We build welding stations and sell them through dealers, who install and service them. We need a six-axis arc welding robot that hangs from its own column, so that the floor in front stays free for a positioner.

1. Volume: 200 a year, built to order.
2. Payload 8 kg at the flange, centred up to 100 mm ahead of it and 60 mm off its axis. Reach 2,032 mm from the waist axis to the wrist centre.
3. Speed: at least 180°/s on the three main axes and 360°/s on the wrist axes, also when these move together. Waist travel at least ±150°.
4. Return to a taught seam within 0.1 mm, and within 0.5 mm after a neck change.
5. The column may take a 1 m circle of floor. Parts 1.2 m across turn under the waist axis and must clear it. Nothing above 3.5 m.
6. The robot's hardest start may not shift its mounting by more than 0.5 mm.
7. Dealers have a one-tonne hoist.
8. Every axis holds with the power off. The main axes need end stops that survive a run at full speed.
9. Welding at 350 A with 1.2 mm wire, amid spatter, fume and grinding dust.
10. It must take our four-roll feeder (7 kg, 206 × 330 mm, M6 threads at 150 × 230 mm), our 13 kg torch cleaner (M8 threads at 90 × 90 mm), our 34 mm torch cable with its M12 nipple, M8 contact tips, and the cabinet's MIL-DTL-5015 plugs, shells 36 and 28.
11. Dealers must be able to change the arm's cables without opening a lubricated drive, and do its yearly upkeep without losing the taught positions.
12. This is a premium product: uptime comes before price, but 200 a year must carry the tooling.

We cut, bend, weld, turn, mill, grind, hob and paint. Outside we use foundries, forges, die casters, moulders, thermoformers, extruders, printing bureaus, heat treaters and electronics assemblers.

**Design reasoning**

**What hangs on the arm**

With the arm stretched level, I estimate 23 kg of lower arm at 0.42 m from the shoulder, 21 kg of elbow at 0.95 m, 15 kg of forearm at 1.54 m, 10 kg of wrist and payload at 2.1 m, and 6 kg of harness at 0.6 m. That is 77 kg·m, or 760 Nm at J2. About J3 the same masses give 250 Nm. The payload's centre can lie 185 mm from the bend axis, so J4 and J5 each see 14.5 Nm from it; J6 sees 4.7 Nm.

The waist carries no gravity moment, only inertia: about 115 kg·m² when stretched.

**One column, one boom**

A pedestal for the arm would stand where the positioner or its operator must be. A portal is stiffer, but its second foot breaks the 1 m circle. So one column carries a boom, with the waist axis 1,250 mm out. The foot is 900 mm across, which leaves 1,250 − 450 − 600 = 200 mm beside the largest part.

Stiffness sizes the steel. At its 1,400 Nm peak the waist also pulls sideways with about 1,000 N, so the column is twisted by 1,400 + 1,000 × 1.25 = 2,650 Nm. A 480 × 12 tube then moves the seat 0.11 mm. Column bending adds 0.05 mm, and the 250 × 300 × 10 boom 0.08 mm. A 273 × 10 tube has about a seventh of the stiffness; its twist alone would give 0.7 mm. A downward start at the shoulder is harder still: its 2,000 Nm peak and gravity's 760 give 2,760 / 106 = 26 rad/s², which loads the column's head with 26 × (106 + 77 × 1.325) = 5,400 Nm. I estimate that this moves the seat 0.35 mm.

Column and boom are separate weldments, of about 890 and 370 kg, for the one-tonne hoist. Eight M20 bolts and two dowels join them. The robot's seat is faced after welding.

**A waist with a hole through it**

The cables must rise through the waist, so its motor can't stand on the axis. A 2 kW motor lies along the base's side and drives 26:104 spur gears and a 30:1 hypoid pair: 120:1, and about 700 Nm rated after losses. A steel sleeve of 50 mm bore carries the cables through the middle.

Hypoid and spur gears share an oil bath. Because the robot hangs, the waist bearing is at the bottom of that room, and a 140 mm lip seal keeps oil off it. The level is read at the pinion's axis.

**Shoulder and elbow**

Here the cables go round the outside, so each motor stands on its axis behind a 121:1 cycloidal reducer. J2 gives 9.55 × 121 × 0.8 = 920 Nm against 760; J3 gives 3.18 × 121 × 0.8 = 308 Nm, its reducer 300, against 250.

A forked lower arm would be stiffer, but the forearm could not fold past it. The arm is therefore one-sided, a hollow A356 casting with 10 mm walls. Its output screws bear on steel rings, which spread their preload over the aluminium. At J2 eight M12 screws at 54 kN on a 96 mm circle hold 8 × 54 × 0.15 × 48 = 3,100 Nm by friction, against a 2,000 Nm peak.

**A wrist that is slim at the seam**

Motors at the wrist would thicken it just where it has to enter a corner. J5 and J6 are driven from a bay on the forearm, through shafts and hypoid pairs. J4 turns the whole forearm through a hollow strain wave reducer, so the wrist leads pass its centre. Rated torques are 54, 23 and 15 Nm against 14.5, 14.5 and 4.7.

J5's movement also turns J6's gears. With both at 360°/s in the worse direction, the J6 motor runs at 2 × 60 × 38.2 = 4,580 rpm, no more than J6 alone needs for 720°/s. Shims set the hypoid and mitre meshes, and these gears are lapped in pairs, to keep backlash off the wire.

**Cables that wear out**

The torch cable wears fastest, so it runs outside the arm, over a spring balancer on a jib. The price is less travel at J5 and J6. The arm's harness follows the outer side of the lower arm and ends in two plugs, 37 and 27 mm across. They pass the waist's 46 mm guards one after the other, so the harness is changed whole.

In the base the cables make a loose turn. Their shortest free length, 0.97 m, takes 170°: 175° a metre, against 180° allowed. J4 twists the wrist leads harder, 190° over about 0.7 m, or 270° a metre: they need more free length, a cable rated for it or less travel.

**Stops**

At full speed the stretched arm holds ½ × 115 × 3.67² = 770 J. A rigid waist stop would have to take that almost without travel. Instead a dog on the turret meets a steel peg and slips between two faces, clamped by three M12 screws, at about 5,000 Nm (3 × 65 kN × 2 × 0.15 × 86 mm) through 24°, which absorbs 2,100 J. The arm and its pushing drive bring 1,360 J, and the motor's rotor about ½ × 0.0014 × 440² = 140 J more; two screws would absorb only 1,400 J, and dry friction varies. The dog pushes the peg with 43 kN, 11 mm above the base. At 20 mm thick the peg sees about 610 MPa in bending; at 18 mm it would see 840, and its quenched and tempered steel yields at 750. The dog's finger, of the same steel, sees about 680 at its root. More friction loads both harder: a tenth more brings the finger's edges to their yield, and a quarter more the peg. J2 and J3 have urethane sleeves on steel studs. All six motors have spring-applied brakes.

**Current and the tool point**

Current runs through a brass core and a 12 × 2.5 copper neck: 350 A over 75 mm² is 4.7 A/mm². Liners and a ceramic bush insulate the outside. Dowels at each bracket joint, and a pin in the neck's contact face, bring the wire back after a change. The plug centres the neck and the pin only clocks it, in a radial slot: a round hole would need easing on a few necks.

The feeder stands on an insulating pad beside the base. It leaves little room behind the sockets, so the cabinet's plugs must be right-angled.

**Making 200 a year**

- Base and turret are sand-cast ductile iron; arm, elbow, forearm and wrist housing are sand-cast aluminium. Die-casting tools would not pay at this number. Castings need draft and machining stock on their seats.
- Column and boom are sawn sections and cut plate, welded.
- The waist and J4 spur gears are finish-hobbed in 42CrMo4 that is already quenched and tempered, then nitrided. No quench distorts the teeth, and we have no gear grinder.
- Covers are moulded in flame-retardant ABS, for their screw wells and stepped edges. This is the least certain choice at 200 a year.
- Motors, reducers, hypoid sets, bearings, feeder and cleaner are bought.

**Assembly and service**

The arm is built upright: base and waist, shoulder, lower arm, elbow, then the forearm with its finished wrist. The harness follows and the covers close, all but the waist motor's. On site the column is anchored, the boom bolted on and the arm raised under it; then that last cover goes on and the waist is filled with oil. Four cells on the rear plate keep the encoders' counts while the power is off; they are changed with the cabinet switched on.

**Check against the brief**

- Reach: met, 75 + 840 + √(195² + 1,100²) = 2,032 mm.
- Payload: met on rated torque, 920 Nm against 760 and 300 against 250, with estimated masses.
- Speed: met by the gearing, 210°/s or more on the main axes and 430°/s or more on each wrist axis alone, 360°/s together. But lifting the stretched, loaded arm at 180°/s takes 760 × 3.14 / 0.8 = 3.0 kW from J2's 2 kW motor, which it can give only briefly; that is to be tested. Waist travel: ±170° at the joint, but only a folded or hanging arm can pass the column, 1,010 mm from the waist axis, on a path still to be worked out; the controller must keep it off column and boom. Whether the torch cable follows to ±150° is to be tested.
- Seam return and neck change: to be tested.
- Floor and height: met by the structure, with a 0.9 m foot, 200 mm beside the turning parts and 3.17 m of height. The arm could reach above 3.5 m, so the controller must limit it.
- Mounting shift: about 0.35 mm from tube and boom when the shoulder starts, √(0.35² + 0.24²) = 0.42 mm with the waist too; floor, anchors and bolted joint come on top, so the total must be worked out and tested.
- Hoist: met by calculation for the column, 890 kg. The boom blocks the hook above the 180 kg arm, so a lifting frame must still be designed.
- Holding with the power off: every motor has a brake; its grip on the loaded arm is to be tested.
- End stops: to be tested at the waist, where 770 J, 1,400 Nm × 24° = 590 J from the drive and 140 J from its rotor make 1,500 J against 2,100 J: the dog still stops the arm with a quarter less friction. With a tenth more, its finger begins to yield, so finger and peg must be strengthened before release, and the test must also cover high friction. Missed at J2 and J3: their sleeves take only a slow overrun, and controller limits and brakes must prevent more. Energy absorbers that survive a full-speed run must replace both sleeves and studs before release; whether they fit beside shoulder and elbow, and what travel their stroke costs, must still be checked. The model doesn't have these absorbers yet: it still shows the sleeves and studs.
- 350 A, and sealing against dust: to be tested.
- Feeder, cleaner, cable and plugs: they fit, the plugs only if right-angled, which the buyer must still confirm; the torch's way into the cleaner is to be tested.
- Cable and cell changes: met, as the harness runs through a dry sleeve. Unplugging the harness loses the encoders' turn counts, which are set again from the drilled marks at each joint.
- Cost: not costed, the cover moulds above all, which must be weighed against thermoforming.
- Uptime: not shown; the lives of gears, bearings and seals must be worked out.
- Weak spots: cable twist close to its limit, and higher still at J4, and a main oil seal above the work, which needs a drip catcher.

design.py (build123d, millimetres) builds the pieces and their assembly, and ends with product, the parts list, where each made piece names the folder of its shop programs. Its other words: bodies: what moves as one, the first standing still; joins: how the copies of a body hold; joints: a tree, each at 0 in the pose drawn; couples: gears, screws, belts and cables; cables: drawn only; order: each copy with the way it comes from, and how far; show: about six seconds of the product at work; stands: false if it is held, hung or bolted down; mounted: what a wall, door or bench holds; yearly: how many are made in a year; spec: the ratings, loads, sizes and flows of such a product; drives: what moves each axis; tools: tool points with their payload. Part 1 of 5:

FILE: design.py
"""Six-axis arc welding robot, 8 kg and 2,032 mm of reach, hung under the boom of a column.

A link's pieces are drawn about that link's joint as on an upright robot: x forward, y to the left, z up.
Turned pieces are drawn about their own z. The column's pieces are drawn about the middle of its foot.
"""

import functools
import math
from bisect import bisect
from collections import namedtuple
from itertools import accumulate

from build123d import *


# ---------------------------------------------------------------- kinds of size

# Points across an axis are (y, z) for X, (x, z) for Y and (x, y) for Z.
# way: the side of the heads, or of the tool; at: the joint face; grip: from that face to the heads
Bolts = namedtuple("Bolts", "axis way at points size length grip kind", defaults=["ISO4762"])
Holes = namedtuple("Holes", "kind axis way mouth points d depth through cored jig", defaults=[False, 0, False])
Round = namedtuple("Round", "outer inner", defaults=[None])
Stud = namedtuple("Stud", "size tip end")
Gear = namedtuple("Gear", "module teeth start end")
Bearing = namedtuple("Bearing", "bore outside width race")
Taper = namedtuple("Taper", "bore outside width cone cup race angle")  # d, D, T, B, C, E and the contact angle of ISO 355
Arc = namedtuple("Arc", "radius first last wide")
Motor = namedtuple("Motor", "flange corners plate length pilot pilot_high circle screw shaft shoulder reach key end_screw")
Keyed = namedtuple("Keyed", "shaft key")
Reducer = namedtuple("Reducer", "centre flange flange_from seat spigot back output gear_hub gear gear_end")
Bar = namedtuple("Bar", "axis centre wide high wall start end")

FINE_PITCH = {14: 1, 22: 1.5, 25: 1.5, 36: 1.5}
PITCH = {3: 0.5, 4: 0.7, 5: 0.8, 6: 1, 8: 1.25, 10: 1.5, 12: 1.75, 16: 2, 20: 2.5, **FINE_PITCH}
TAP_DRILL = {3: 2.5, 4: 3.3, 5: 4.2, 6: 5, 8: 6.8, 10: 8.5, 12: 10.2, 16: 14, 20: 17.5, 22: 20.5, 36: 34.5}
CLEARANCE = {3: 3.4, 4: 4.5, 5: 5.5, 6: 6.6, 8: 9, 12: 13.5, 16: 18, 20: 22}
COUNTERBORE = {3: 6, 4: 8, 5: 9.5, 6: 11, 8: 14}
HEADS = {  # diameter or width across flats, height, key
    "ISO4762": {3: (5.5, 3, 2.5), 4: (7, 4, 3), 5: (8.5, 5, 4), 6: (10, 6, 5), 8: (13, 8, 6), 10: (16, 10, 8), 12: (18, 12, 10)},
    "ISO7380": {3: (5.7, 1.65, 2), 4: (7.6, 2.2, 2.5), 5: (9.5, 2.75, 3), 6: (10.5, 3.3, 4), 8: (14, 4.4, 5)},
    "ISO10642": {3: (6.72, 1.86, 2)},
    "ISO4017": {6: (10, 4, 0), 8: (13, 5.3, 0), 16: (24, 10, 0), 20: (30, 12.5, 0)},
}
NUTS = {5: (8, 4.7), 8: (13, 6.8), 16: (24, 16), 20: (30, 18)}  # across flats, height
KEYWAY_DEPTH = {3: 1.4, 4: 1.8, 5: 2.3, 6: 2.8, 8: 3.3}  # DIN 6885, in the hub
END_WASHERS = {4: (4.3, 12, 1.6), 5: (5.5, 18, 2), 8: (9, 28, 3)}
LEAD_IN, PLAY, MILLED_PLAY, PRESS, BEARING_PRESS, STOCK = 0.5, 0.04, 0.14, 0.04, 0.016, 3
NIP = 0.2  # a bearing ring stands so far out of its seat, and its clamp bears on it alone
SHIM, THIN_SHIM = 0.5, 0.3  # as drawn; each is chosen at assembly, in steps of 0.02, for tooth contact, backlash or preload
DRAFT, WALL_DRAFT, MOULD_DRAFT = 0.03, 0.02, 0.02  # mm a mm: 1.7 degrees in sand, 1.1 on its tall walls and in steel
SHUT_OFF_DRAFT, COVER_FILLET = 0.06, 1.5  # 3.4 degrees on a cover's edge where the mould's halves shut on each other; the radius of its inside corners
SLOT_TRAVEL = 0.5  # a dowel's room each way along its slot
BRUSHED_EDGE, EDGE_BREAK = 0.25, 0.4  # the breaks on the edges of cut plates, by hand and on the mill; the milled ones are left undrawn
COVER_WALL, THIN_WALL, CORD, GROOVE_DEPTH, GROOVE_WIDTH, BACKLASH = 3, 2.5, 2.5, 2, 3.4, 0.05  # BACKLASH: in modules


def polar(radius, angle, centre=(0, 0)):
    return centre[0] + radius * math.cos(math.radians(angle)), centre[1] + radius * math.sin(math.radians(angle))


def ring(count, diameter, first=0, centre=(0, 0)):
    return [polar(diameter / 2, first + 360 * k / count, centre) for k in range(count)]


def grid(us, vs):
    return [(u, v) for u in us for v in vs]


def square(side, centre=(0, 0)):
    return ring(4, side * math.sqrt(2), 45, centre)


def steps(start, *lengths):
    """The (diameter, z) corners of a turned face. Each length is (diameter, end), or (first diameter, last diameter, end)."""
    points = []
    for *diameters, end in lengths:
        points += [p for p in ((diameters[0], start), (diameters[-1], end)) if p not in points[-1:]]
        start = end
    return points


def corners(*points):
    """An outline from its corners (u, v, radius), as the circles (u, v, radius) that it runs round anticlockwise; hollow corners are negative."""
    if sum(a[0] * b[1] - a[1] * b[0] for a, b in zip(points, points[1:] + points[:1])) < 0:
        points = points[::-1]
    circles = []
    for before, (u, v, radius), after in zip(points[-1:] + points[:-1], points, points[1:] + points[:1]):
        back, on = (Vector(p[0] - u, p[1] - v).normalized() for p in (before, after))
        turn = on.cross(back).Z
        centre = Vector(u, v) + (back + on) * (radius / abs(turn))
        circles.append((centre.X, centre.Y, math.copysign(radius, turn)))
    return circles


def oblong(u0, u1, v0, v1, radius=0):
    return corners((u0, v0, radius), (u1, v0, radius), (u1, v1, radius), (u0, v1, radius))


def pad(centre, wide, high, radius=0):
    return oblong(centre[0] - wide / 2, centre[0] + wide / 2, centre[1] - high / 2, centre[1] + high / 2, radius)


def disc(diameter, centre=(0, 0)):
    return [(*centre, diameter / 2)]


def tapped(b, through=0):
    """The threads under a set of screws; through: the thickness, where they pass it."""
    return Holes("tap", b.axis, b.way, b.at, b.points, b.size, through or math.ceil(b.length - b.grip + 1.5 * PITCH[b.size]), bool(through))


def cleared(b, thick=0, from_heads=False):
    """The clearance holes of a set of screws."""
    thick = thick or b.grip
    return Holes("drill", b.axis, b.way if from_heads else -b.way, b.at + b.way * thick * from_heads, b.points, CLEARANCE[b.size], thick, True)


def sunk(b, thick):
    """The counterbores of a set of screws, in a piece of that thickness."""
    return Holes("counterbore", b.axis, b.way, b.at + b.way * thick, b.points, COUNTERBORE[b.size], thick - b.grip)


def reamed(b, side, jig=False):
    """The holes for a set of dowels: side -1 where they are pressed in, 1 where the first stands out; the second of a pair stands in a slot."""
    depth, points = (b.grip, b.points[:1]) if side > 0 else (b.length - b.grip, b.points)
    return Holes("ream", b.axis, -side * b.way, b.at, points, b.size, depth + 0.5, jig=jig)


def slotted(b, pilot=None):
    """The outline, mouth and floor of the slot for the last dowel of a set. It points at a pilot or at the first dowel, which sets the centre and leaves it the angle."""
    point, pilot = b.points[-1], pilot or b.points[0]
    return [(*polar(side * SLOT_TRAVEL, bearing_to(pilot, point), point), b.size / 2) for side in (-1, 1)], b.at, b.at + b.way * (b.grip + 0.5)


def bored(axis, centre, d, mouth, floor, cored=0, through=False):
    """A bore with a lead-in; cored: the diameter of the hole that is there before it."""
    return Holes("bore", axis, 1 if mouth > floor else -1, mouth, centre if isinstance(centre, list) else [centre], d, abs(mouth - floor), through, cored)


def motor_screws(motor, axis, way, at, centre, length, turn=0):
    return Bolts(axis, way, at, ring(4, motor.circle, 45 + turn, centre), motor.screw, length, motor.plate)


def seal_bolts(axis, way, at, points):
    return Bolts(axis, way, at, points, 6, 6, 0, "ISO7380")


def dowels(axis, way, at, points, size, length, proud=0):
    return Bolts(axis, way, at, points, size, length, proud or length / 2, "ISO2338")


def zero_mark(axis, way, face, point):
    """One of the two dots that stand in line when a joint is at zero. They give the motor's turn, and its encoder the angle within that turn."""
    return Holes("drill", axis, way, face, [point], 2, 2)


def tip_diameter(gear):
    return gear.module * (gear.teeth + 2)


def centres(a, b):
    return a.module * (a.teeth + b.teeth) / 2


def bearing_to(a, b):
    return math.degrees(math.atan2(b[1] - a[1], b[0] - a[0]))


# ---------------------------------------------------------------- axes

O = (0, 0)
BOOM_REACH, MOUNT_HEIGHT = 1250, 2710
SHOULDER = (75, 450)
ARM_LENGTH, ELBOW_OFFSET, FOREARM_LENGTH, FLANGE_DISTANCE = 840, 195, 1100, 75
POSE = (12.5, 45, 30.5, 0, -119, 180)
# The ranges of the bare arm. In this station the controller also keeps it off column and boom, and the torch and its cable narrow J5 and J6.
# The controller counts J3 against the horizon, through 455 degrees with J2; here it is counted against the lower arm
RANGES = ((-170, 170), (-90, 145), (-225, 85), (-190, 190), (-180, 180), (-450, 450))
SPEEDS = (210, 210, 220, 430, 450, 720)
ELBOW, ROLL, WRIST = (0, ARM_LENGTH), (0, ELBOW_OFFSET), (FOREARM_LENGTH, 0)

FLOOR = Location()
BASE = Pos(0, -BOOM_REACH, MOUNT_HEIGHT) * Rot(180, 0, 0)
TURRET = BASE * Rot(0, 0, POSE[0])
ARM = TURRET * Pos(SHOULDER[0], 0, SHOULDER[1]) * Rot(0, POSE[1], 0)
CASING = ARM * Pos(0, 0, ARM_LENGTH) * Rot(0, POSE[2], 0)
FOREARM = CASING * Pos(0, 0, ELBOW_OFFSET) * Rot(POSE[3], 0, 0)
SWING = FOREARM * Pos(FOREARM_LENGTH, 0, 0) * Rot(0, POSE[4], 0)
TOOL = SWING * Pos(FLANGE_DISTANCE, 0, 0) * Rot(POSE[5], 0, 0)
LINKS = (BASE, TURRET, ARM, CASING, FOREARM, SWING, TOOL)

# ---------------------------------------------------------------- motors and bearings

MAIN_MOTOR = Motor(130, 164, 15, 190, 110, 5, 145, 8, 22, 6, 48, 6, 8)
ELBOW_MOTOR = Motor(80, 106, 12, 116, 70, 3, 90, 6, 19, 4, 32, 6, 6)
ROLL_MOTOR = Motor(60, 81, 8, 120, 50, 3, 70, 5, 14, 4, 19, 5, 5)
WRIST_MOTOR = Motor(58, 74, 7, 108, 40, 3, 63, 4, 9, 4, 17, 3, 4)
WAIST_BEARING, BEND_BEARING, FLANGE_BEARING = Bearing(90, 210, 25, 147), Bearing(50, 66, 8, 57), Bearing(60, 76, 8, 67)
BEARING_31306, BEARING_608, BEARING_6000 = Taper(30, 72, 20.75, 19, 14, 51.8, 28.8), Bearing(8, 22, 7, 15), Bearing(10, 26, 8, 15.1)
BEARING_7900, BEARING_7901 = Bearing(10, 22, 6, 16.2), Bearing(12, 24, 6, 18.2)
NEEDLE_BEARING, THRUST_BEARING = (12, 18, 12), (12, 26, 4.75)  # HK1212; AXK1226 on one LS1226 washer

# ---------------------------------------------------------------- base and J1

FOOT_SIDE, FOOT_HIGH, SOLE_HIGH, FOOT_PITCH = 343, 30, 18, 300
BASE_LEFT, BASE_FRONT, BASE_BACK, BASE_PARTING, DECK_UNDER, DECK_TOP = 78, 120, -142, 10, 190, 205
BASE_BODY, CABLE_ROOM = oblong(-140, BASE_FRONT - 2, -145, BASE_LEFT, 26), oblong(-128, 102, -137, BASE_LEFT - 8, 20)  # at the parting
DECK_D, COLLAR_D, COLLAR_FROM, COLLAR_TOP, WAIST_SEAT = 280, 224, 255, 274, 270
WAIST_TOP = WAIST_SEAT + WAIST_BEARING.width
SUMP_D, SUMP_FACE, GEAR_ROOM_D, GEAR_ROOM_FLOOR = 132, 156, 167, 206
SUMP_BOSS_D, SUMP_SEAT = 180, oblong(-76, 76, -76, 67.5, 40)  # faced in one set-up with the waist bearing's seat
SUMP_LEAD_IN = Round(steps(SUMP_FACE, (SUMP_D + 1.5, SUMP_D, SUMP_FACE + 3)))  # 14 degrees, for the O-ring
J1_PINION, J1_WHEEL, J1_HYPOID = Gear(2, 26, 27, 49), Gear(2, 104, 148, 168), 30
J1_SHAFT, J1_MOTOR = (40, 198), (144, 120)
GEAR_PLATE_FACE, GEAR_COVER_TOP, GEAR_COVER_RIM, GEAR_COVER_WALL = 134, 185, 16, 7
# The hypoid pinion runs in two taper roller bearings, back to back in a steel cartridge. A lock nut clamps their cones on a spacer, which is ground to give the preload
J1_BEARING_SEAT, J1_BEARING_END, CARTRIDGE_D, CARTRIDGE_END = 86, 136, 80, 146
CUP_SHOULDER, CONE_GAP = ((J1_BEARING_SEAT + width, J1_BEARING_END - width) for width in (BEARING_31306.width, BEARING_31306.cone))
CUP_SEAT_D = BEARING_31306.outside - BEARING_PRESS
CARTRIDGE = Round(steps(J1_BEARING_SEAT + 1, (CARTRIDGE_D - PLAY, GEAR_PLATE_FACE), (112, CARTRIDGE_END)),
                  steps(J1_BEARING_SEAT + 1, (CUP_SEAT_D, CUP_SHOULDER[0]), (60, CUP_SHOULDER[1]), (CUP_SEAT_D, CARTRIDGE_END)))
J1_SPACER = Round(steps(CONE_GAP[0], (38, CONE_GAP[1])), steps(CONE_GAP[0], (BEARING_31306.bore + 0.1, CONE_GAP[1])))
J1_WHEEL_SEAT = Keyed(28, 8)
J1_KEY = (J1_WHEEL_SEAT, 137, 159)
CARTRIDGE_BOSS, CARTRIDGE_BOSS_FROM, CARTRIDGE_FLOOR, PINION_WAY_D = disc(92, J1_SHAFT), 78, J1_BEARING_SEAT - 1, 48
BASE_PAD = corners((-62, 60, 8), (72, 60, 8), (72, 194, 4), (100, 194, 4), (98, 250, 30), (-58, 250, 30))
GEAR_COVER = [(*J1_SHAFT, 124), (*J1_MOTOR, 48)]
GEAR_PLATE = [GEAR_COVER[0], (-40, 80, 24), (188, 76, 24), (188, 164, 24)]
J1_WHEEL_WEB = 160
J1_NUT_THREAD, J1_NUT = Stud(25, 173, J1_WHEEL_WEB - 0.5), (38, 10.5)
J1_WHEEL_BLANK = Round(steps(J1_BEARING_END, (46, J1_WHEEL.start), (tip_diameter(J1_WHEEL), J1_WHEEL.end)), steps(J1_BEARING_END, (J1_WHEEL_SEAT.shaft, J1_WHEEL_WEB), (180, J1_WHEEL.end)))
J1_PINION_BLANK = Round(steps(6, (36, J1_PINION.start), (tip_diameter(J1_PINION), J1_PINION.end)), steps(6, (22, J1_PINION.end)))
# Every lip seal runs on steel that is hardened and plunge-ground, free of lead, to Ra 0.4
MAIN_SEAL, WAIST_SEAL, ROLL_SEAL = (140, 170, 12), (60, 75, 8), (55, 68, 8)  # DIN 3760
MAIN_SEAL_FLOOR = WAIST_SEAT - MAIN_SEAL[2] - 1  # the seal's back stays clear of both rings of the waist bearing
J1_RING = Round(steps(215, (164, 228), (164, MAIN_SEAL[0], 252), (MAIN_SEAL[0], WAIST_SEAT - SHIM), (WAIST_BEARING.bore, 275)), steps(215, (128, 240), (64, 275)))
J1_HYPOID_PINION = Round(steps(50, (28, 32, 60), (32, 77), (38, J1_BEARING_SEAT - SHIM), (BEARING_31306.bore + BEARING_PRESS / 2, J1_BEARING_END - 0.5),
                               (J1_WHEEL_SEAT.shaft, J1_NUT_THREAD.end), (J1_NUT_THREAD.size, J1_NUT_THREAD.tip)))
SUMP_GROOVE = SUMP_FACE + 4
SLEEVE_BORE, WAIST_SLEEVE_SEAT, WAIST_SLEEVE_END, WAIST_TRACK = 50, 62, 312, (WAIST_SEAL[0], 284, 306)
SUMP_PLATE = Round(steps(SUMP_FACE - 6, (170, SUMP_FACE), (SUMP_D - MILLED_PLAY, SUMP_FACE + 12)), steps(SUMP_FACE - 6, (SLEEVE_BORE, SUMP_FACE - 3), (WAIST_SLEEVE_SEAT, SUMP_FACE + 12)))
WAIST_SLEEVE = Round(steps(SUMP_FACE - 3, (WAIST_SLEEVE_SEAT + 2 * PRESS, SUMP_FACE + 13), (WAIST_SEAL[0], WAIST_TRACK[2]),
                           (WAIST_SEAL[0], WAIST_SEAL[0] - 3, WAIST_SLEEVE_END)), steps(SUMP_FACE - 3, (SLEEVE_BORE, WAIST_SLEEVE_END)))
HARNESS_D, SIGNAL_D, MAIN_LEAD_D, ENCODER_LEAD_D, WRIST_LEAD_D = 16, 8, 11, 7, 5
WAIST_WAYS = {HARNESS_D: (-4, -9), SIGNAL_D: (10, -9), MAIN_LEAD_D: (-4, 8), ENCODER_LEAD_D: (8, 10)}  # where each cable lies, loose, in the sleeve
# The J1 stop. Just past 170 degrees the turret's dog meets a peg in the base's iron. Three M12 screws at 65 kN clamp the dog and its slip plate dry on the turret's disc;
# they slip at 5,000 Nm, through 24 degrees either way. That can take up 2,100 J, against 1,360 J from the stretched arm at full speed with the drive still pushing. Then the dog is set back
STOP_RADIUS, STOP_ANGLE, STOP_D, STOP_BOSS_D, STOP_DEPTH = 117, -65, 20, 44, 45
STOP_AT = polar(STOP_RADIUS, STOP_ANGLE)
STOP_BLOCK = Round(steps(-STOP_DEPTH, (STOP_D - 1, STOP_D + PRESS, 3 - STOP_DEPTH), (STOP_D + PRESS, WAIST_TOP - COLLAR_TOP)))
MOTOR_COVER, MOTOR_COVER_TOP, MOTOR_COVER_FACET, MOTOR_COVER_SEAT = oblong(-160, 170, 48, 233, 30), 220, 20, 229
MOTOR_COVER_RIM = BASE_LEFT + 1
MOTOR_COVER_PLAN = corners((-180, 0, 5), (200, 0, 5), (200, 250, 5), (-60, 250, 5), (-180, 160, 5))  # the facet at its rear
DECK_RELIEF = corners((-108, 60, 0), (130, 60, 0), (130, 102, 0), (82, 102, 0), (70, 110, 0), (-70, 110, 0))
LEAD_WINDOW = disc(76, (-56, 120))
PANEL, PANEL_WINDOW, PANEL_THICK = oblong(-112, 50, 34, 176, 8), oblong(-98, 36, 48, 162, 8), 3
PANEL_FACE = BASE_BACK - PANEL_THICK
Socket = namedtuple("Socket", "centre cutout shell flange pitch screw gland", defaults=[0])  # gland: the length of the cable clamp on its back
SOCKET_BACK, SOCKET_FLOOR_AT, SOCKET_HIGH = 14, 8, 20
POWER_SOCKET, SIGNAL_SOCKET = SOCKETS = Socket((3, 131), 54, 57.2, 63.5, 49.2, 4, 22), Socket((10, 71), 42, 44.5, 50.8, 39.7, 3, 22)  # MIL-DTL-5015 shells 36 and 28
GLAND_WAYS = (  # across, up and diameter of the cables in each: to J1, to J2, to the elbow, and to the earth screw or the backup board
    [(14, 6, MAIN_LEAD_D), (2, 13, MAIN_LEAD_D), (0, -9, HARNESS_D), (-14, 2, 3)], [(10, 0, ENCODER_LEAD_D), (2, 8, ENCODER_LEAD_D), (-2, -3, SIGNAL_D), (-10, -8, 4)])
BATTERY, BATTERY_SIDE, CELL_D, CELL_LONG, CELL_PITCH = (-62, 124), 60, 26.2, 50, 28  # IEC R14
BOARD, BOARD_SIZE, BOARD_HOLES, STANDOFF = (-60, 71), (72, 40, 1.6), grid((-31, 31), (-15, 15)), (4.2, 10)
BOARD_RADIUS, BOARD_HOLE, BOARD_PLUG = 2, 3.2, 24

MOUNT_BOLTS = Bolts("Z", -1, 0, square(FOOT_PITCH), 16, 80, 30, "ISO4017")
MOUNT_DOWELS = dowels("Z", 1, 0, grid((-150, 150), [-90]), 12, 30, 12)
WAIST_OUTER_SCREWS = Bolts("Z", 1, WAIST_SEAT, ring(12, 187, 15), 8, 30, 16.4)
WAIST_INNER_SCREWS = Bolts("Z", -1, WAIST_TOP, ring(12, 113), 8, 70, 55)
SUMP_SCREWS = Bolts("Z", -1, SUMP_FACE, ring(4, 154, 45), 5, 16, 6)
GEAR_PLATE_SCREWS = Bolts("X", 1, BASE_FRONT, [(-40, 222), (-40, 165), (0, 120), (55, 120)], 8, 25, 14)
CARTRIDGE_SCREWS = Bolts("X", 1, BASE_FRONT, ring(6, 96, 5, J1_SHAFT), 6, 30, 19.5)
GEAR_COVER_SCREWS = Bolts("X", 1, GEAR_PLATE_FACE, [*(polar(115.5, a, J1_SHAFT) for a in range(18, 269, 50)), *(polar(39.5, a, J1_MOTOR) for a in (-87, 13))], 5, 45, 37.5)
J1_MOTOR_SCREWS = motor_screws(MAIN_MOTOR, "X", -1, BASE_FRONT, J1_MOTOR, 25)
# Hypoid and spur gears share one oil bath through the pinion's bearings. As the robot hangs, it is filled to the middle of the sight glass, on the pinion's axis: 17 over the ring's teeth
SIGHT_GLASS, SIGHT_GLASS_THREAD = Holes("tap", "X", 1, GEAR_COVER_TOP, [J1_SHAFT], 22, GEAR_COVER_WALL, True), Stud(22, -GEAR_COVER_WALL, 0)
J1_PLUGS = seal_bolts("X", 1, GEAR_COVER_TOP, grid([J1_SHAFT[0]], (280, 160, 116)))  # drain, filler and vent
DRAIN_PLUG = seal_bolts("X", -1, -111, [(0, 250)])  # of the hypoid room
MOTOR_COVER_SCREWS = Bolts("Z", 1, MOTOR_COVER_SEAT, grid((-80, 80), [116]), 5, 12, COVER_WALL + 0.3, "ISO7380")
PANEL_SCREWS = Bolts("X", -1, BASE_BACK, grid((-105, 43), (41, 105, 169)), 5, 12, PANEL_THICK, "ISO7380")
POWER_SCREWS, SIGNAL_SCREWS = (Bolts("X", -1, PANEL_FACE, square(s.pitch, s.centre), s.screw, 8, 3) for s in SOCKETS)
BATTERY_SCREWS = Bolts("X", -1, PANEL_FACE, ring(2, 70, 90, BATTERY), 3, 8, 3)
BATTERY_CAP_SCREW = Bolts("X", -1, PANEL_FACE - 3, [BATTERY], 4, 16, 8)
EARTH_SCREW = Bolts("X", -1, PANEL_FACE, [(-21.5, 93.5)], 5, 10, 0, "ISO7380")
BOARD_SCREWS = Bolts("X", 1, PANEL_FACE + STANDOFF[1], [(BOARD[0] + u, BOARD[1] + v) for u, v in BOARD_HOLES], 3, 8, BOARD_SIZE[2])

SOLE_HOLES = Holes("drill", "Z", -1, 6, grid((-90, 90), (-152.5, 150)), CLEARANCE[6], SOLE_HIGH - 6, True)  # for the transport pallet and the machining fixture
FOOT_SEATS = Holes("counterbore", "Z", 1, FOOT_HIGH + STOCK, MOUNT_BOLTS.points, 34, STOCK)
PANEL_CUTOUTS = [pad(BATTERY, BATTERY_SIDE + 0.6, BATTERY_SIDE + 0.6, 6), *(disc(s.cutout, s.centre) for s in SOCKETS)]
PANEL_HOLES = [*(tapped(b, PANEL_THICK) for b in (POWER_SCREWS, SIGNAL_SCREWS, BATTERY_SCREWS, EARTH_SCREW)), Holes("drill", "X", -1, PANEL_FACE, BOARD_SCREWS.points, STANDOFF[0], PANEL_THICK, True)]
BASE_HOLES = [
    Holes("drill", "Z", -1, 0, MOUNT_BOLTS.points, CLEARANCE[16], FOOT_HIGH, True),
    bored("Z", O, WAIST_BEARING.outside + PLAY, COLLAR_TOP, WAIST_SEAT, GEAR_ROOM_D - 2 * STOCK),
    bored("Z", O, MAIN_SEAL[1], WAIST_SEAT, MAIN_SEAL_FLOOR, GEAR_ROOM_D - 2 * STOCK),
    bored("Z", O, GEAR_ROOM_D, MAIN_SEAL_FLOOR, GEAR_ROOM_FLOOR, SUMP_D - 2 * STOCK),
    bored("Z", O, SUMP_D, GEAR_ROOM_FLOOR, SUMP_FACE, SUMP_D - 2 * STOCK, True),
    bored("X", J1_SHAFT, CARTRIDGE_D, BASE_FRONT, CARTRIDGE_FLOOR, PINION_WAY_D - 2 * STOCK), bored("X", J1_SHAFT, PINION_WAY_D, CARTRIDGE_FLOOR, 46),
    tapped(CARTRIDGE_SCREWS), reamed(MOUNT_DOWELS, 1), Holes("ream", "Z", 1, COLLAR_TOP, [STOP_AT], STOP_D, STOP_DEPTH + 0.5),
    Holes("counterbore", "X", -1, DRAIN_PLUG.at - 10, DRAIN_PLUG.points, 12, 10), tapped(DRAIN_PLUG),
    Holes("drill", "X", -1, DRAIN_PLUG.at, DRAIN_PLUG.points, TAP_DRILL[6], 1 - DRAIN_PLUG.at - GEAR_ROOM_D / 2, True),
    tapped(WAIST_OUTER_SCREWS), tapped(GEAR_PLATE_SCREWS), tapped(MOTOR_COVER_SCREWS), tapped(PANEL_SCREWS),
]
GEAR_PLATE_HOLES = [
    bored("X", J1_SHAFT, CARTRIDGE_D, GEAR_PLATE_FACE, BASE_FRONT, through=True), cleared(CARTRIDGE_SCREWS, 14),
    bored("X", J1_MOTOR, MAIN_MOTOR.pilot + MILLED_PLAY, BASE_FRONT, 126), bored("X", J1_MOTOR, 60, 126, GEAR_PLATE_FACE, through=True),
    cleared(GEAR_PLATE_SCREWS), tapped(J1_MOTOR_SCREWS, 14), tapped(GEAR_COVER_SCREWS, 14),
]
CARTRIDGE_BOLTS = CARTRIDGE_SCREWS._replace(axis="Z", points=[(y - J1_SHAFT[0], z - J1_SHAFT[1]) for y, z in CARTRIDGE_SCREWS.points])
CARTRIDGE_HOLES = [sunk(CARTRIDGE_BOLTS, CARTRIDGE_END - BASE_FRONT), Holes("drill", "Z", 1, CARTRIDGE_END, CARTRIDGE_BOLTS.points, CLEARANCE[6], CARTRIDGE_END - GEAR_PLATE_FACE, True)]
RING_SHIM_HOLES = [disc(WAIST_BEARING.bore + 0.4), *(disc(CLEARANCE[8], point) for point in WAIST_INNER_SCREWS.points)]
BASE_MARK = zero_mark("Y", -1, -COLLAR_D / 2 - 0.5, (0, 269))
GEAR_COVER_HOLES = [cleared(GEAR_COVER_SCREWS), sunk(GEAR_COVER_SCREWS, GEAR_COVER_TOP - GEAR_PLATE_FACE), tapped(J1_PLUGS, GEAR_COVER_WALL), SIGHT_GLASS]

# ---------------------------------------------------------------- turret and J2

TURRET_SPIGOT, TURRET_UNDER, TURRET_DECK = 290, 298, 322
TURRET_HUB = steps(-TURRET_UNDER - 2, (132, -WAIST_TOP), (WAIST_BEARING.bore - 0.02, -TURRET_SPIGOT))  # counted downward
TURRET_DISC = disc(224)
TURRET_EAR, EAR_TOP, EAR_ROOT = corners((-99, 310, 2), (-99, 326, 2), (-116, 343, 2), (-141, 343, 3), (-141, 333, 3), (-112, 324, 3), (-106, 310, 2)), 340, -110
DRUM_D, DRUM_RIGHT, DRUM_SEAM, DRUM_LEFT, DRUM_STEP_D, DRUM_ROOM_D = 232, -80, 45, 62, 223.8, 198
J2_REDUCER, J2_RATIO, J2_FLOOR, J2_MOTOR_FACE = Reducer(SHOULDER, 208, -70, -50, 170, -12, 140, 32, 20, 80), 121, -11, 7
CHEEK = corners((-70, 306, 4), (84, 306, 4), (86, 325, 10), (176, 347, 4), (*SHOULDER, 4), (-66, 391, 6))  # its two upper edges are the J2 stops
HORN = corners((40, 306, 4), (84, 306, 4), (86, 325, 10), (176, 347, 4), (*SHOULDER, 4))  # the cheek's front end runs on to the parting
CHEEK_FIN = corners((-98, 310, 4), (40, 310, 4), (40, 540, 4), (-92, 440, 40))
NECK = corners((40, 308, 4), (96, 308, 4), (112, 360, 4), (30, 370, 4))
CHEEK_INSIDE, FIN_OUTSIDE = -34, -49
DRUM_BLEND = [(*SHOULDER, 110), (100, 425, 90), (100, 475, 90)]  # from the drum into the cover's front corners
SHOULDER_COVER = corners((-40, 385, 60), (20, 335, 60), (190, 335, 90), (190, 565, 90), (-40, 565, 45))
SHOULDER_COVER_PLAN = corners((-80, 0, 5), (230, 0, 5), (230, 138, 5), (72, 230, 40), (-80, 230, 5))
SHOULDER_COVER_MOUTH = corners((30, 385, 0), (200, 400, 20), (200, 525, 20), (30, 540, 0))

# The dog and its slip plate are drawn on +x
DOG_ANGLE, DOG_STROKE, DOG_TIP, DOG_UNDER, DOG_SEAT, SLIP_FACE, SLIP_PLATE_THICK = STOP_ANGLE + 180, 24, 275.5, 296, 308, 318, 8
DOG_RADIUS, DOG_SPREAD = 86, 13
STOP_DOG = corners((70, -32, 4), (100, -32, 10), (118, -14, 4), (118, 14, 4), (100, 32, 10), (70, 32, 4))
DOG_FINGER, DOG_FLANKS = oblong(106.5, 118, -13, 13), [disc(STOP_D + 2, polar(STOP_RADIUS, 180 + end)) for end in RANGES[0]]
SLIP_PLATE = [(*polar(DOG_RADIUS, side * DOG_SPREAD), 12) for side in (-1, 0, 1)]
DOG_SLOT = Arc(DOG_RADIUS, DOG_ANGLE - DOG_SPREAD - DOG_STROKE, DOG_ANGLE + DOG_SPREAD + DOG_STROKE, CLEARANCE[12])
DOG_REBATE, SLIP_TRACK = DOG_SLOT._replace(radius=99, wide=60), DOG_SLOT._replace(radius=126, wide=110)
DOG_SCREWS = Bolts("Z", 1, DOG_SEAT, [end[:2] for end in SLIP_PLATE], 12, 30, SLIP_FACE + SLIP_PLATE_THICK - DOG_SEAT)
DOG_THREADS, SLIP_PLATE_HOLES = tapped(DOG_SCREWS, DOG_SEAT - DOG_UNDER), cleared(DOG_SCREWS._replace(at=SLIP_FACE), SLIP_PLATE_THICK)
J2_CASE_SCREWS = Bolts("Y", -1, J2_REDUCER.seat, ring(12, 190, 15, SHOULDER), 8, 35, 20)
J2_CASE_DOWEL = dowels("Y", 1, J2_REDUCER.seat, ring(1, 190, 0, SHOULDER), 10, 20, 7)
J2_MOTOR_SCREWS = motor_screws(MAIN_MOTOR, "Y", 1, J2_MOTOR_FACE, SHOULDER, 25)
J2_PLUGS = seal_bolts("Y", 1, J2_MOTOR_FACE, ring(2, 150, 90, SHOULDER))
SHOULDER_TOP_SCREW = Bolts("Z", 1, SHOULDER[1] + 112, [(SHOULDER[0], 54)], 5, 12, COVER_WALL + 0.3, "ISO7380")
SHOULDER_FRONT_SCREW = Bolts("X", 1, SHOULDER[0] + 112, [(54, SHOULDER[1])], 5, 12, COVER_WALL + 0.3, "ISO7380")
CLAMP_REACH, CLAMP_HIGH, CLAMP_FOOT, HARNESS_PITCH = 19, 11, 4, 13
CLAMP_EYES = [(CLAMP_REACH, CLAMP_HIGH, HARNESS_D / 2), (CLAMP_REACH + HARNESS_PITCH, CLAMP_HIGH, SIGNAL_D / 2)]
CLAMP_WAYS = {  # across, up and radius of each cable in a clamp
    "Cable clamp": CLAMP_EYES, "Arm clamp": CLAMP_EYES, "Lead clamp": [(*eye[:2], d / 2) for eye, d in zip(CLAMP_EYES, (MAIN_LEAD_D, ENCODER_LEAD_D))],
    "Wrist lead clamp": [(*point, WRIST_LEAD_D / 2) for point in square(6.5, CLAMP_EYES[0])],
}
FIN_CLAMP_SCREW, EAR_CLAMP_SCREW = Bolts("Y", 1, CHEEK_INSIDE, [(-80, 352)], 6, 16, CLAMP_FOOT), Bolts("Z", 1, EAR_TOP, [(-129, -12)], 6, 16, CLAMP_FOOT)
# A post under the shoulder hub, where the lower arm never comes, carries the harness out past the arm's outer face
HARNESS_POST_THREAD, HARNESS_POST_D, HARNESS_POST_LONG = Stud(10, -18, -3), 16, 116
HARNESS_POST = Round(steps(HARNESS_POST_THREAD.tip, (HARNESS_POST_THREAD.size, 0), (HARNESS_POST_D, HARNESS_POST_LONG)))
HARNESS_POST_SEAT = Bolts("Y", -1, DRUM_RIGHT + 6, [(20, 336)], HARNESS_POST_THREAD.size, -HARNESS_POST_THREAD.tip, 0)
POST_CLAMP_SCREW = Bolts("Y", -1, HARNESS_POST_SEAT.at - HARNESS_POST_LONG, HARNESS_POST_SEAT.points, 6, 16, CLAMP_FOOT)
HARNESS_POST_END, HARNESS_POST_SPANNER_HOLE = Holes("tap", "Z", 1, HARNESS_POST_LONG, [O], 6, 14), Holes("drill", "X", 1, HARNESS_POST_D / 2, [(0, 20)], 5, HARNESS_POST_D, True)
EYE_PLUG = Bolts("Z", 1, SHOULDER[1] + 113, [(SHOULDER[0], -15)], 10, 16, 0)  # it closes the thread of the DIN 580 M10 lifting eye once the arm hangs
DRUM_PLUG = seal_bolts("Z", 1, EYE_PLUG.at, [(SHOULDER[0], 22)])
TURRET_HOLES = [
    bored("Y", SHOULDER, J2_REDUCER.flange + 2, DRUM_RIGHT, J2_REDUCER.seat, J2_REDUCER.spigot - 2 * STOCK),
    bored("Y", SHOULDER, J2_REDUCER.spigot, J2_REDUCER.seat, J2_FLOOR, MAIN_MOTOR.pilot - 2 * STOCK),
    bored("Y", SHOULDER, MAIN_MOTOR.pilot, J2_FLOOR, J2_MOTOR_FACE + STOCK, MAIN_MOTOR.pilot - 2 * STOCK, True),
    bored("Y", SHOULDER, 172, J2_MOTOR_FACE + STOCK, J2_MOTOR_FACE, MAIN_MOTOR.pilot - 2 * STOCK),
    bored("Z", O, WAIST_SEAL[1], TURRET_SPIGOT, TURRET_SPIGOT + WAIST_SEAL[2], 56), bored("Z", O, 62, TURRET_SPIGOT + WAIST_SEAL[2], TURRET_DECK, 56, True),
    tapped(J2_CASE_SCREWS), tapped(J2_MOTOR_SCREWS), tapped(J2_PLUGS, J2_MOTOR_FACE - J2_FLOOR), tapped(WAIST_INNER_SCREWS),
    Holes("counterbore", "Y", -1, DRUM_RIGHT + 4, HARNESS_POST_SEAT.points, 20, 2),
    Holes("counterbore", "Y", -1, HARNESS_POST_SEAT.at, HARNESS_POST_SEAT.points, HARNESS_POST_THREAD.size + 1, 3.5), tapped(HARNESS_POST_SEAT),
]
TURRET_RIM_HOLES = [
    tapped(SHOULDER_TOP_SCREW, 15), tapped(SHOULDER_FRONT_SCREW, 15), tapped(FIN_CLAMP_SCREW, CHEEK_INSIDE - FIN_OUTSIDE), tapped(EAR_CLAMP_SCREW, 12),
    zero_mark("Y", -1, -TURRET_DISC[0][2], (0, TURRET_UNDER + 4)), zero_mark("X", 1, SHOULDER[0] + 114, (DRUM_RIGHT + 4, SHOULDER[1])),
]
EYE_BOLT_HOLES = [h for b, seat in ((EYE_PLUG, 26), (DRUM_PLUG, 12)) for h in (Holes("counterbore", "Z", 1, b.at + STOCK + 1, b.points, seat, STOCK + 1), tapped(b))]

# ---------------------------------------------------------------- lower arm

ARM_FACE, OUTPUT_FACE, ARM_INSIDE, ARM_PARTING, ARM_WALL = -85, -88, -92, -112, 10
ARM_FRAME = Plane(origin=(0, 0, 0), x_dir=(0, 0, 1), z_dir=(0, 1, 0))
ARM_SECTIONS = [  # along the arm, back, front, outside
    (-92, -92, 92, -180), (40, -90, 76, -180), (95, -91, 46, -179), (160, -98, 22, -177), (240, -106, 8, -175), (360, -112, 1, -173),
    (520, -109, 9, -171), (660, -92, 30, -168), (760, -74, 54, -165), (904, -64, 64, -162),
]
ARM_ROWS = [(z, back, front, outside, ARM_INSIDE, (6, 2.6), ARM_PARTING) for z, back, front, outside in ARM_SECTIONS]
ARM_ENDS = dict(start=(92, "dome"), end=(64, "dome"))
Hub = namedtuple("Hub", "centre boss pocket floor cap_seat")
SHOULDER_HUB, ELBOW_HUB = Hub(O, 160, 124, -112, -168), Hub(ELBOW, 110, 90, -106, -152)
CAP_PLAY, GATE_FLAT = 0.3, 0.5
CORE_HOLE, CORE_HOLE_D, CORE_HOLE_FACE = (-25, 700), 50, -94
ARM_SLOTS, ARM_SLOT_FLOOR = [[(-72, 228, 11), (-76, 282, 11)], [(-65, 604, 11), (-58, 648, 11)]], -96
BUMPERS = [(-36, 127), (-46, 763)]  # the hard stops of J2 and J3
BUMPER_SLEEVE, BUMPER_FLANGE, BUMPER_BOSS = (18, 28, 29), 4, 34
BUMPER_THREAD, BUMPER_SPANNER_HOLE = Stud(16, -20, -3), Holes("drill", "X", 1, BUMPER_SLEEVE[0] / 2, [(0, 26)], 5, BUMPER_SLEEVE[0], True)
BUMPER = Round(steps(BUMPER_THREAD.tip, (BUMPER_THREAD.size, 0), (26, BUMPER_FLANGE), (BUMPER_SLEEVE[0], BUMPER_FLANGE + BUMPER_SLEEVE[2])))
ARM_CLAMPS, ARM_CLAMP_PITCH = [((-88, 240), -182, 184), ((-60, 745), -176, 165)], 40  # middle, face and heading of each
ARM_PLATE_AT, ARM_PLATE_SEAT, ARM_PLATE_THICK = (-55, 441), -93.5, 0.5
ARM_PLATE = pad(ARM_PLATE_AT, 60, 78, 6)

# The output screws bear on steel rings, which spread their preload over the casting: the joints hold 3,100 and 980 Nm by friction. A pilot centres each, and a dowel clocks it
SHOULDER_RING, ELBOW_RING, BOLT_RING_THICK = (76, 116), (53, 83), 4
J2_OUTPUT_SCREWS = Bolts("Y", -1, OUTPUT_FACE, ring(8, 96, 22.5), 12, 50, OUTPUT_FACE - SHOULDER_HUB.floor + BOLT_RING_THICK)
J3_OUTPUT_SCREWS = Bolts("Y", -1, OUTPUT_FACE, ring(8, 68, 22.5, ELBOW), 8, 35, OUTPUT_FACE - ELBOW_HUB.floor + BOLT_RING_THICK)
J2_OUTPUT_DOWEL, J3_OUTPUT_DOWEL = dowels("Y", -1, OUTPUT_FACE, ring(1, 96), 12, 30), dowels("Y", -1, OUTPUT_FACE, ring(1, 68, 0, ELBOW), 8, 24)
BUMPER_SEATS = Bolts("Y", 1, ARM_FACE, BUMPERS, BUMPER_THREAD.size, -BUMPER_THREAD.tip, 0)
SHOULDER_CAP_SCREW = Bolts("Y", -1, SHOULDER_HUB.floor, ring(2, 50), 5, 12, THIN_WALL)
ELBOW_CAP_SCREW = Bolts("Y", -1, ELBOW_HUB.floor, ring(2, 34, 0, ELBOW), 5, 12, THIN_WALL)
ARM_CLAMP_SCREWS = [Bolts("Y", -1, face, ring(2, ARM_CLAMP_PITCH, heading + 90, middle), 6, 16, CLAMP_FOOT) for middle, face, heading in ARM_CLAMPS]
ARM_PLATE_SCREWS = Bolts("Y", 1, ARM_PLATE_SEAT, [corner[:2] for corner in ARM_PLATE], 3, 5, ARM_PLATE_THICK, "ISO7380")
ARM_PLUG = Bolts("Y", 1, CORE_HOLE_FACE, [(-70, 86)], 10, 16, 0)
ARM_MARKS = [zero_mark("X", 1, 79.5, (ARM_FACE - 4, 0)), zero_mark("Z", 1, ARM_LENGTH + 54.5, (0, ARM_FACE - 4))]

ARM_HOLES = [
    bored("Y", O, J2_REDUCER.output + MILLED_PLAY, ARM_FACE, OUTPUT_FACE), bored("Y", ELBOW, 92, ARM_FACE, OUTPUT_FACE),
    bored("Y", CORE_HOLE, CORE_HOLE_D + 10, ARM_INSIDE + 2, CORE_HOLE_FACE, CORE_HOLE_D - 2 * STOCK),
    bored("Y", CORE_HOLE, CORE_HOLE_D, CORE_HOLE_FACE, ARM_PARTING, CORE_HOLE_D - 2 * STOCK, True),
    *(bored("Y", hub.centre, hub.pocket, hub.cap_seat - 14, hub.floor) for hub in (SHOULDER_HUB, ELBOW_HUB)),
    cleared(J2_OUTPUT_SCREWS), cleared(J3_OUTPUT_SCREWS), tapped(SHOULDER_CAP_SCREW), tapped(ELBOW_CAP_SCREW), *map(tapped, ARM_CLAMP_SCREWS),
    Holes("counterbore", "Y", 1, ARM_FACE, BUMPERS, BUMPER_THREAD.size + 1, 3.5), tapped(BUMPER_SEATS),
    Holes("drill", "Y", 1, ARM_INSIDE + 1, [*ring(2, 76, 58, CORE_HOLE), ARM_SLOTS[0][1][:2], (-40, 510), (-81, 547)], 6, 7),
    tapped(ARM_PLATE_SCREWS), Holes("counterbore", "Y", 1, ARM_INSIDE, ARM_PLUG.points, 17, ARM_INSIDE - ARM_PLUG.at), tapped(ARM_PLUG),
]

# ---------------------------------------------------------------- elbow, J3 and J4

J3_REDUCER, J3_RATIO, J3_FLOOR, J3_MOTOR_FACE = Reducer(O, 136, -82, -62, 110, -28, 92, 28, 14, 60), 121, -27, -12
ELBOW_DRUM_D, WEB_RIGHT, WEB_LEFT = 140, -46, 30
WEB = corners((-4, -68, 12), (135, -46, 60), (272, 32, 24), (272, 170, 12), (154, 170, 12), (154, 80, 14), (-4, 65, 12))
WEB_POCKET = corners((82, -28, 10), (128, -22, 10), (250, 39, 10), (250, 94, 10), (170, 94, 10), (160, 56, 10), (82, 48, 10))
J3_STOP = corners((*polar(60, -26), 3), (*polar(106, -26), 4), (*polar(106, 4.5), 4), (*polar(60, 4.5), 3))  # it stops the lower arm short of the harness plugs
# The harness ends in two bayonet plugs, shells 20 and 14 of MIL-DTL-26482. They are 37 and 27 across, and pass the waist's guards one after the other
ELBOW_SOCKETS, ELBOW_SOCKET_FACE = (Socket((225, 53), 32, 31.8, 36.5, 29.4, 3), Socket((190, 35), 23, 22.2, 28.6, 23, 3)), WEB_RIGHT + 2
HARNESS_PLUG_FLOOR, HARNESS_PLUG_END = 44, 76
ELBOW_SOCKET_SEATS = [disc(d, s.centre) for d, s in zip((50, 39), ELBOW_SOCKETS)]
WEB_RIB = corners((124, -35, 4), (261, 31, 16), (261, 97, 4), (251, 97, 4), (251, 37, 6), (119, -26, 4))
BARREL_D, BARREL_BACK, BARREL_FRONT, BARREL_ROOM_D = 166, 150, 275, 140
BARREL_PAD = oblong(156, 216, 268, 286, 4)  # a seat for equipment
J4_REDUCER_D, J4_SEAT, J4_SPLIT, J4_OUTPUT_FACE, J4_INPUT_FACE, J4_INPUT_D, J4_BORE, J4_RATIO = 142, 225, 261, 287, 205, 74, 57, 50
J4_PINION, J4_IDLER, J4_WHEEL = Gear(1, 68, 10, 20), Gear(1, 36, 130, 140), Gear(1, 90, 130, 140)
J4_LEAN = -37  # the gear train runs down to the left
J4_IDLER_AT = polar(centres(J4_WHEEL, J4_IDLER), J4_LEAN, ROLL)
J4_MOTOR = polar(centres(J4_IDLER, J4_PINION), J4_LEAN, J4_IDLER_AT)
ROLL_CASE, ROLL_PLATE_BACK, ROLL_COVER_BACK, ROLL_COVER_FLOOR = [(*ROLL, BARREL_D / 2), (*J4_MOTOR, 48)], 142, 114, 124
ROLL_GEAR_ROOM, ROLL_COVER_EDGE = [(*ROLL, 50), (*J4_MOTOR, 37)], 1.5
IDLER_BEARING_END, IDLER_PRESS = 138, 0.012  # only the outer ring, which turns, is pressed; a screw clamps the inner one
IDLER_BEARING = IDLER_BEARING_END - BEARING_608.width
J4_WHEEL_BLANK = Round(steps(J4_WHEEL.start, (tip_diameter(J4_WHEEL), J4_WHEEL.end), (82, J4_INPUT_FACE + 3)),
                       steps(J4_WHEEL.start, (73, J4_INPUT_FACE - 8), (J4_BORE, J4_INPUT_FACE), (J4_INPUT_D, J4_INPUT_FACE + 3)))
J4_IDLER_BLANK = Round(steps(J4_IDLER.start, (tip_diameter(J4_IDLER), J4_IDLER.end)), steps(J4_IDLER.start, (BEARING_608.outside - IDLER_PRESS, IDLER_BEARING_END), (19, J4_IDLER.end)))
J4_PINION_BLANK = Round(steps(4, (26, J4_PINION.start), (tip_diameter(J4_PINION), J4_PINION.end)), steps(4, (ROLL_MOTOR.shaft, J4_PINION.end)))
IDLER_PIN = Round(steps(IDLER_BEARING + NIP, (BEARING_608.bore - 0.01, IDLER_BEARING_END), (12, ROLL_PLATE_BACK), (8 + PRESS, BARREL_BACK)))
IDLER_THREAD = Holes("tap", "Z", -1, IDLER_BEARING + NIP, [O], 4, 10)
ROLL_SLEEVE_BACK, ROLL_SLEEVE_SEAT, ROLL_SLEEVE_END, ROLL_TRACK = 112, 56, 303, (ROLL_SEAL[0], 115, 130)
ROLL_SLEEVE = Round(steps(ROLL_SLEEVE_BACK, (ROLL_SEAL[0] - 2, ROLL_SEAL[0], ROLL_TRACK[1]), (ROLL_SEAL[0], ROLL_SLEEVE_END - 21),
                          (ROLL_SLEEVE_SEAT + 2 * PRESS, ROLL_SLEEVE_END)), steps(ROLL_SLEEVE_BACK, (SLEEVE_BORE, ROLL_SLEEVE_END)))
ELBOW_COVER_PLATE = [(0, 0, 68), *corners((10, -66, 1), (135, -44, 60), (270, 33, 22), (270, 84, 4), (170, 84, 6), (157, 77, 6), (10, 66, 1))[1:-1]]  # it lifts off past the J4 motor
ELBOW_HUMP, ELBOW_HUMP_TOP = corners((-52, -51, 24), (104, -47, 24), (120, 54, 24), (-52, 51, 24)), 108
BARREL_RELIEF = disc(BARREL_D + 3, ROLL)
WRIST_LEAD_NOTCH = corners((20, 44, 0), (56, 46, 6), (56, 90, 0), (20, 90, 0))
ROLL_MOTOR_COVER, ROLL_MOTOR_COVER_TOP = corners((134, 22, 26), (218, 2, 26), (279, 42, 26), (279, 190, 26), (230, 214, 26), (134, 214, 26)), 138

J3_CASE_SCREWS = Bolts("Y", -1, J3_REDUCER.seat, ring(12, 123, 15), 5, 25, 14)
J3_CASE_DOWEL = dowels("Y", 1, J3_REDUCER.seat, ring(1, 123), 5, 16, 6)
J3_MOTOR_SCREWS = motor_screws(ELBOW_MOTOR, "Y", 1, J3_MOTOR_FACE, O, 20)
J3_PLUGS = seal_bolts("Y", 1, J3_MOTOR_FACE, ring(2, 95, 90))
J4_CASE_SCREWS = Bolts("X", -1, J4_SEAT, ring(8, 126, 22.5, ROLL), 5, 25, 15)
J4_LEDGE, J4_LEDGE_D = J4_SEAT - J4_CASE_SCREWS.grip, BARREL_ROOM_D - 2
J4_WHEEL_SCREWS = Bolts("Z", -1, J4_INPUT_FACE, ring(6, 65), 3, 16, 8)
J4_MOTOR_SCREWS = motor_screws(ROLL_MOTOR, "X", 1, BARREL_BACK, J4_MOTOR, 16, J4_LEAN)
ROLL_CASE_SCREWS = Bolts("X", -1, BARREL_BACK, ring(6, 152, J4_LEAN + 30, ROLL), 4, 40, 30)
ROLL_LOBE_SCREWS = Bolts("X", -1, ROLL_PLATE_BACK, [polar(42, J4_LEAN + a, J4_MOTOR) for a in (-80, 0, 80)], 4, 30, 22)
ROLL_CASE_DOWELS = dowels("X", -1, BARREL_BACK, ring(2, 152, J4_LEAN + 60, ROLL), 4, 20, 13)
ROLL_PLATE_DOWELS = ROLL_CASE_DOWELS._replace(grip=BARREL_BACK - ROLL_PLATE_BACK)
ROLL_COVER_DOWELS = ROLL_CASE_DOWELS._replace(at=ROLL_PLATE_BACK, grip=ROLL_CASE_DOWELS.grip - ROLL_PLATE_DOWELS.grip)
J4_PLUG = seal_bolts("X", -1, ROLL_COVER_BACK, [polar(75, J4_LEAN + 20, ROLL)])
BARREL_SIDE, BARREL_PLUGS = Pos(0, 0, ELBOW_OFFSET) * Rot(-33, 0, 0), seal_bolts("Z", 1, BARREL_D / 2, grid((174, 200), [0]))
BARREL_THREADS = tapped(BARREL_PLUGS, 14)
ELBOW_COVER_SCREWS = Bolts("Y", 1, WEB_LEFT, [(0, -62.5), (0, 62.5), (125, -36), (172, -11), (124, 66)], 4, 12, COVER_WALL, "ISO7380")
ROLL_MOTOR_COVER_SCREWS = Bolts("Y", 1, WEB_LEFT, [(214, 14), (263, 72)], 4, 16, COVER_WALL + THIN_WALL)
ELBOW_SOCKET_SCREWS = Bolts("Y", -1, ELBOW_SOCKET_FACE, [point for s in ELBOW_SOCKETS for point in square(s.pitch, s.centre)], 3, 8, 3)
REAR_CLAMP_SCREW = Bolts("X", -1, ROLL_COVER_BACK, [(-9, 124)], 6, 16, CLAMP_FOOT)
ELBOW_MARKS = [zero_mark("Z", 1, 68.5, (0, -57)), zero_mark("Z", 1, ELBOW_OFFSET + 80, (BARREL_FRONT - 4, 0))]
ELBOW_HOLES = [
    bored("Y", O, J3_REDUCER.flange + 6, J3_REDUCER.seat - STOCK - 1, J3_REDUCER.seat, J3_REDUCER.spigot - 2 * STOCK),
    bored("Y", O, J3_REDUCER.spigot, J3_REDUCER.seat, J3_FLOOR, ELBOW_MOTOR.pilot - 2 * STOCK),
    bored("Y", O, ELBOW_MOTOR.pilot, J3_FLOOR, J3_MOTOR_FACE + STOCK, ELBOW_MOTOR.pilot - 2 * STOCK, True),
    bored("Y", O, 112, WEB_LEFT, J3_MOTOR_FACE, ELBOW_MOTOR.pilot - 2 * STOCK),
    *(bored("Y", s.centre, s.cutout, ELBOW_SOCKET_FACE, WEB_RIGHT + 12, through=True) for s in ELBOW_SOCKETS),
    bored("X", ROLL, J4_REDUCER_D + 4, BARREL_FRONT, J4_SPLIT - 1, J4_REDUCER_D - 2 * STOCK), bored("X", ROLL, J4_REDUCER_D + MILLED_PLAY, J4_SPLIT - 1, J4_SEAT, 104),
    tapped(J3_CASE_SCREWS), tapped(J3_MOTOR_SCREWS), tapped(J3_PLUGS, J3_MOTOR_FACE - J3_FLOOR), cleared(J4_CASE_SCREWS), tapped(ROLL_CASE_SCREWS), reamed(ROLL_CASE_DOWELS, -1),
    tapped(ELBOW_COVER_SCREWS), tapped(ROLL_MOTOR_COVER_SCREWS), tapped(ELBOW_SOCKET_SCREWS),
]
ROLL_PLATE_HOLES = [
    bored("X", ROLL, 96, BARREL_BACK, ROLL_PLATE_BACK, through=True), bored("X", J4_MOTOR, ROLL_MOTOR.pilot, BARREL_BACK, ROLL_PLATE_BACK, through=True),
    Holes("ream", "X", 1, BARREL_BACK, [J4_IDLER_AT], 8, 8, True), Holes("ream", "X", 1, BARREL_BACK, ROLL_PLATE_DOWELS.points[:1], 4, 8, True),
    cleared(ROLL_CASE_SCREWS, 8), tapped(J4_MOTOR_SCREWS, 8), tapped(ROLL_LOBE_SCREWS, 8),
]
ROLL_COVER_HOLES = [
    bored("X", ROLL, ROLL_SEAL[1], ROLL_COVER_FLOOR, ROLL_COVER_FLOOR - ROLL_SEAL[2]), bored("X", ROLL, 58, ROLL_COVER_FLOOR - ROLL_SEAL[2], ROLL_COVER_BACK, through=True),
    Holes("drill", "X", 1, ROLL_PLATE_BACK, ROLL_CASE_SCREWS.points + ROLL_LOBE_SCREWS.points, CLEARANCE[4], ROLL_LOBE_SCREWS.grip, True),
    sunk(ROLL_CASE_SCREWS, BARREL_BACK - ROLL_COVER_BACK), sunk(ROLL_LOBE_SCREWS, ROLL_PLATE_BACK - ROLL_COVER_BACK), reamed(ROLL_COVER_DOWELS, 1), tapped(J4_PLUG, 10),
    tapped(REAR_CLAMP_SCREW),
]

# ---------------------------------------------------------------- forearm and wrist

TUBE_D, TUBE_BORE, NOSE_D, NOSE_BORE, FOREARM_SPIGOT_D, FOREARM_SPIGOT, FOREARM_FLANGE = 114, 100, 104, 62, 80, 283, 299
FOREARM_HUB = steps(-J4_OUTPUT_FACE - 2, (FOREARM_SPIGOT_D - PLAY, -FOREARM_SPIGOT))  # counted backward
BAY_BACK, BAY_TAPER, BAY_FRONT, FOREARM_END, BAY_DECK, BAY_TOP, BAY_HALF, WINDOW_SIDE = 675, 845, 945, 965, -20, -96, 72, 18
BAY = corners((BAY_BACK, -BAY_HALF, 26), (BAY_TAPER, -BAY_HALF, 200), (1020, -48, 26), (1020, 48, 26), (BAY_TAPER, BAY_HALF, 200), (BAY_BACK, BAY_HALF, 26))
BULKHEAD = corners((BAY_TOP, -52.5, 17), (-4, -59, 0), (-4, 59, 0), (BAY_TOP, 52.5, 17))
TUBE_COLLAR = [(TUBE_D, 640), (TUBE_D, 120, 644), (120, 651), (120, 116, 654), (116, 120, 657), (120, 664), (120, TUBE_D, 668)]
BAY_FLOOR, BAY_WALL = -15, 665  # the tube's side of the floor and of the back wall that close the motor bay
LEAD_SLOT, LEAD_WAYS = [(690, z, 7) for z in (-32, 32)], (18, 32, -32, -18)
WINDOW = corners((835, 70, 0), (858, WINDOW_SIDE, 14), (1100, WINDOW_SIDE, 0), (1100, 70, 0))
WRIST_PINION, WRIST_WHEEL, J5_HYPOID, J6_HYPOID = Gear(0.8, 22, 4, 18), Gear(0.8, 28, 820, 828), 45, 30
WRIST_MOTORS, WRIST_SHAFTS = [(-60, 30), (-62, -30)], [(-72, 14), (-74, -14)]  # J5 first, then J6
SPUR_CASE_TOP, SPUR_CASE_BACK, SPUR_CASE_FRONT = -91, 810, 860
SPUR_CASE = corners((SPUR_CASE_TOP, -58, 12), (BAY_DECK, -58, 2), (BAY_DECK, 58, 2), (SPUR_CASE_TOP, 58, 12))
# The drive shafts' bearings are sealed, to keep the spur gears' grease in, and have clearance C4, since both of their rings are pressed
SHAFT_BEARING_AT = SPUR_CASE_FRONT - BEARING_6000.width
TAIL_D, COUPLING_AT, COUPLING_D, COUPLING_LONG = 8, 905, 24, 30  # the spur case slides into the couplings with its motors on, and they align it
WRIST_PINION_BLANK = Round(steps(WRIST_PINION.start, (tip_diameter(WRIST_PINION), WRIST_PINION.end)), steps(WRIST_PINION.start, (WRIST_MOTOR.shaft, WRIST_PINION.end)))
DRIVE_SHAFT = Round(steps(WRIST_WHEEL.start, (tip_diameter(WRIST_WHEEL), WRIST_WHEEL.end), (14, SHAFT_BEARING_AT), (BEARING_6000.bore + BEARING_PRESS / 2, SPUR_CASE_FRONT + 2),
                          (9.6, COUPLING_AT - 18), (TAIL_D - 0.01, COUPLING_AT - 0.5)))
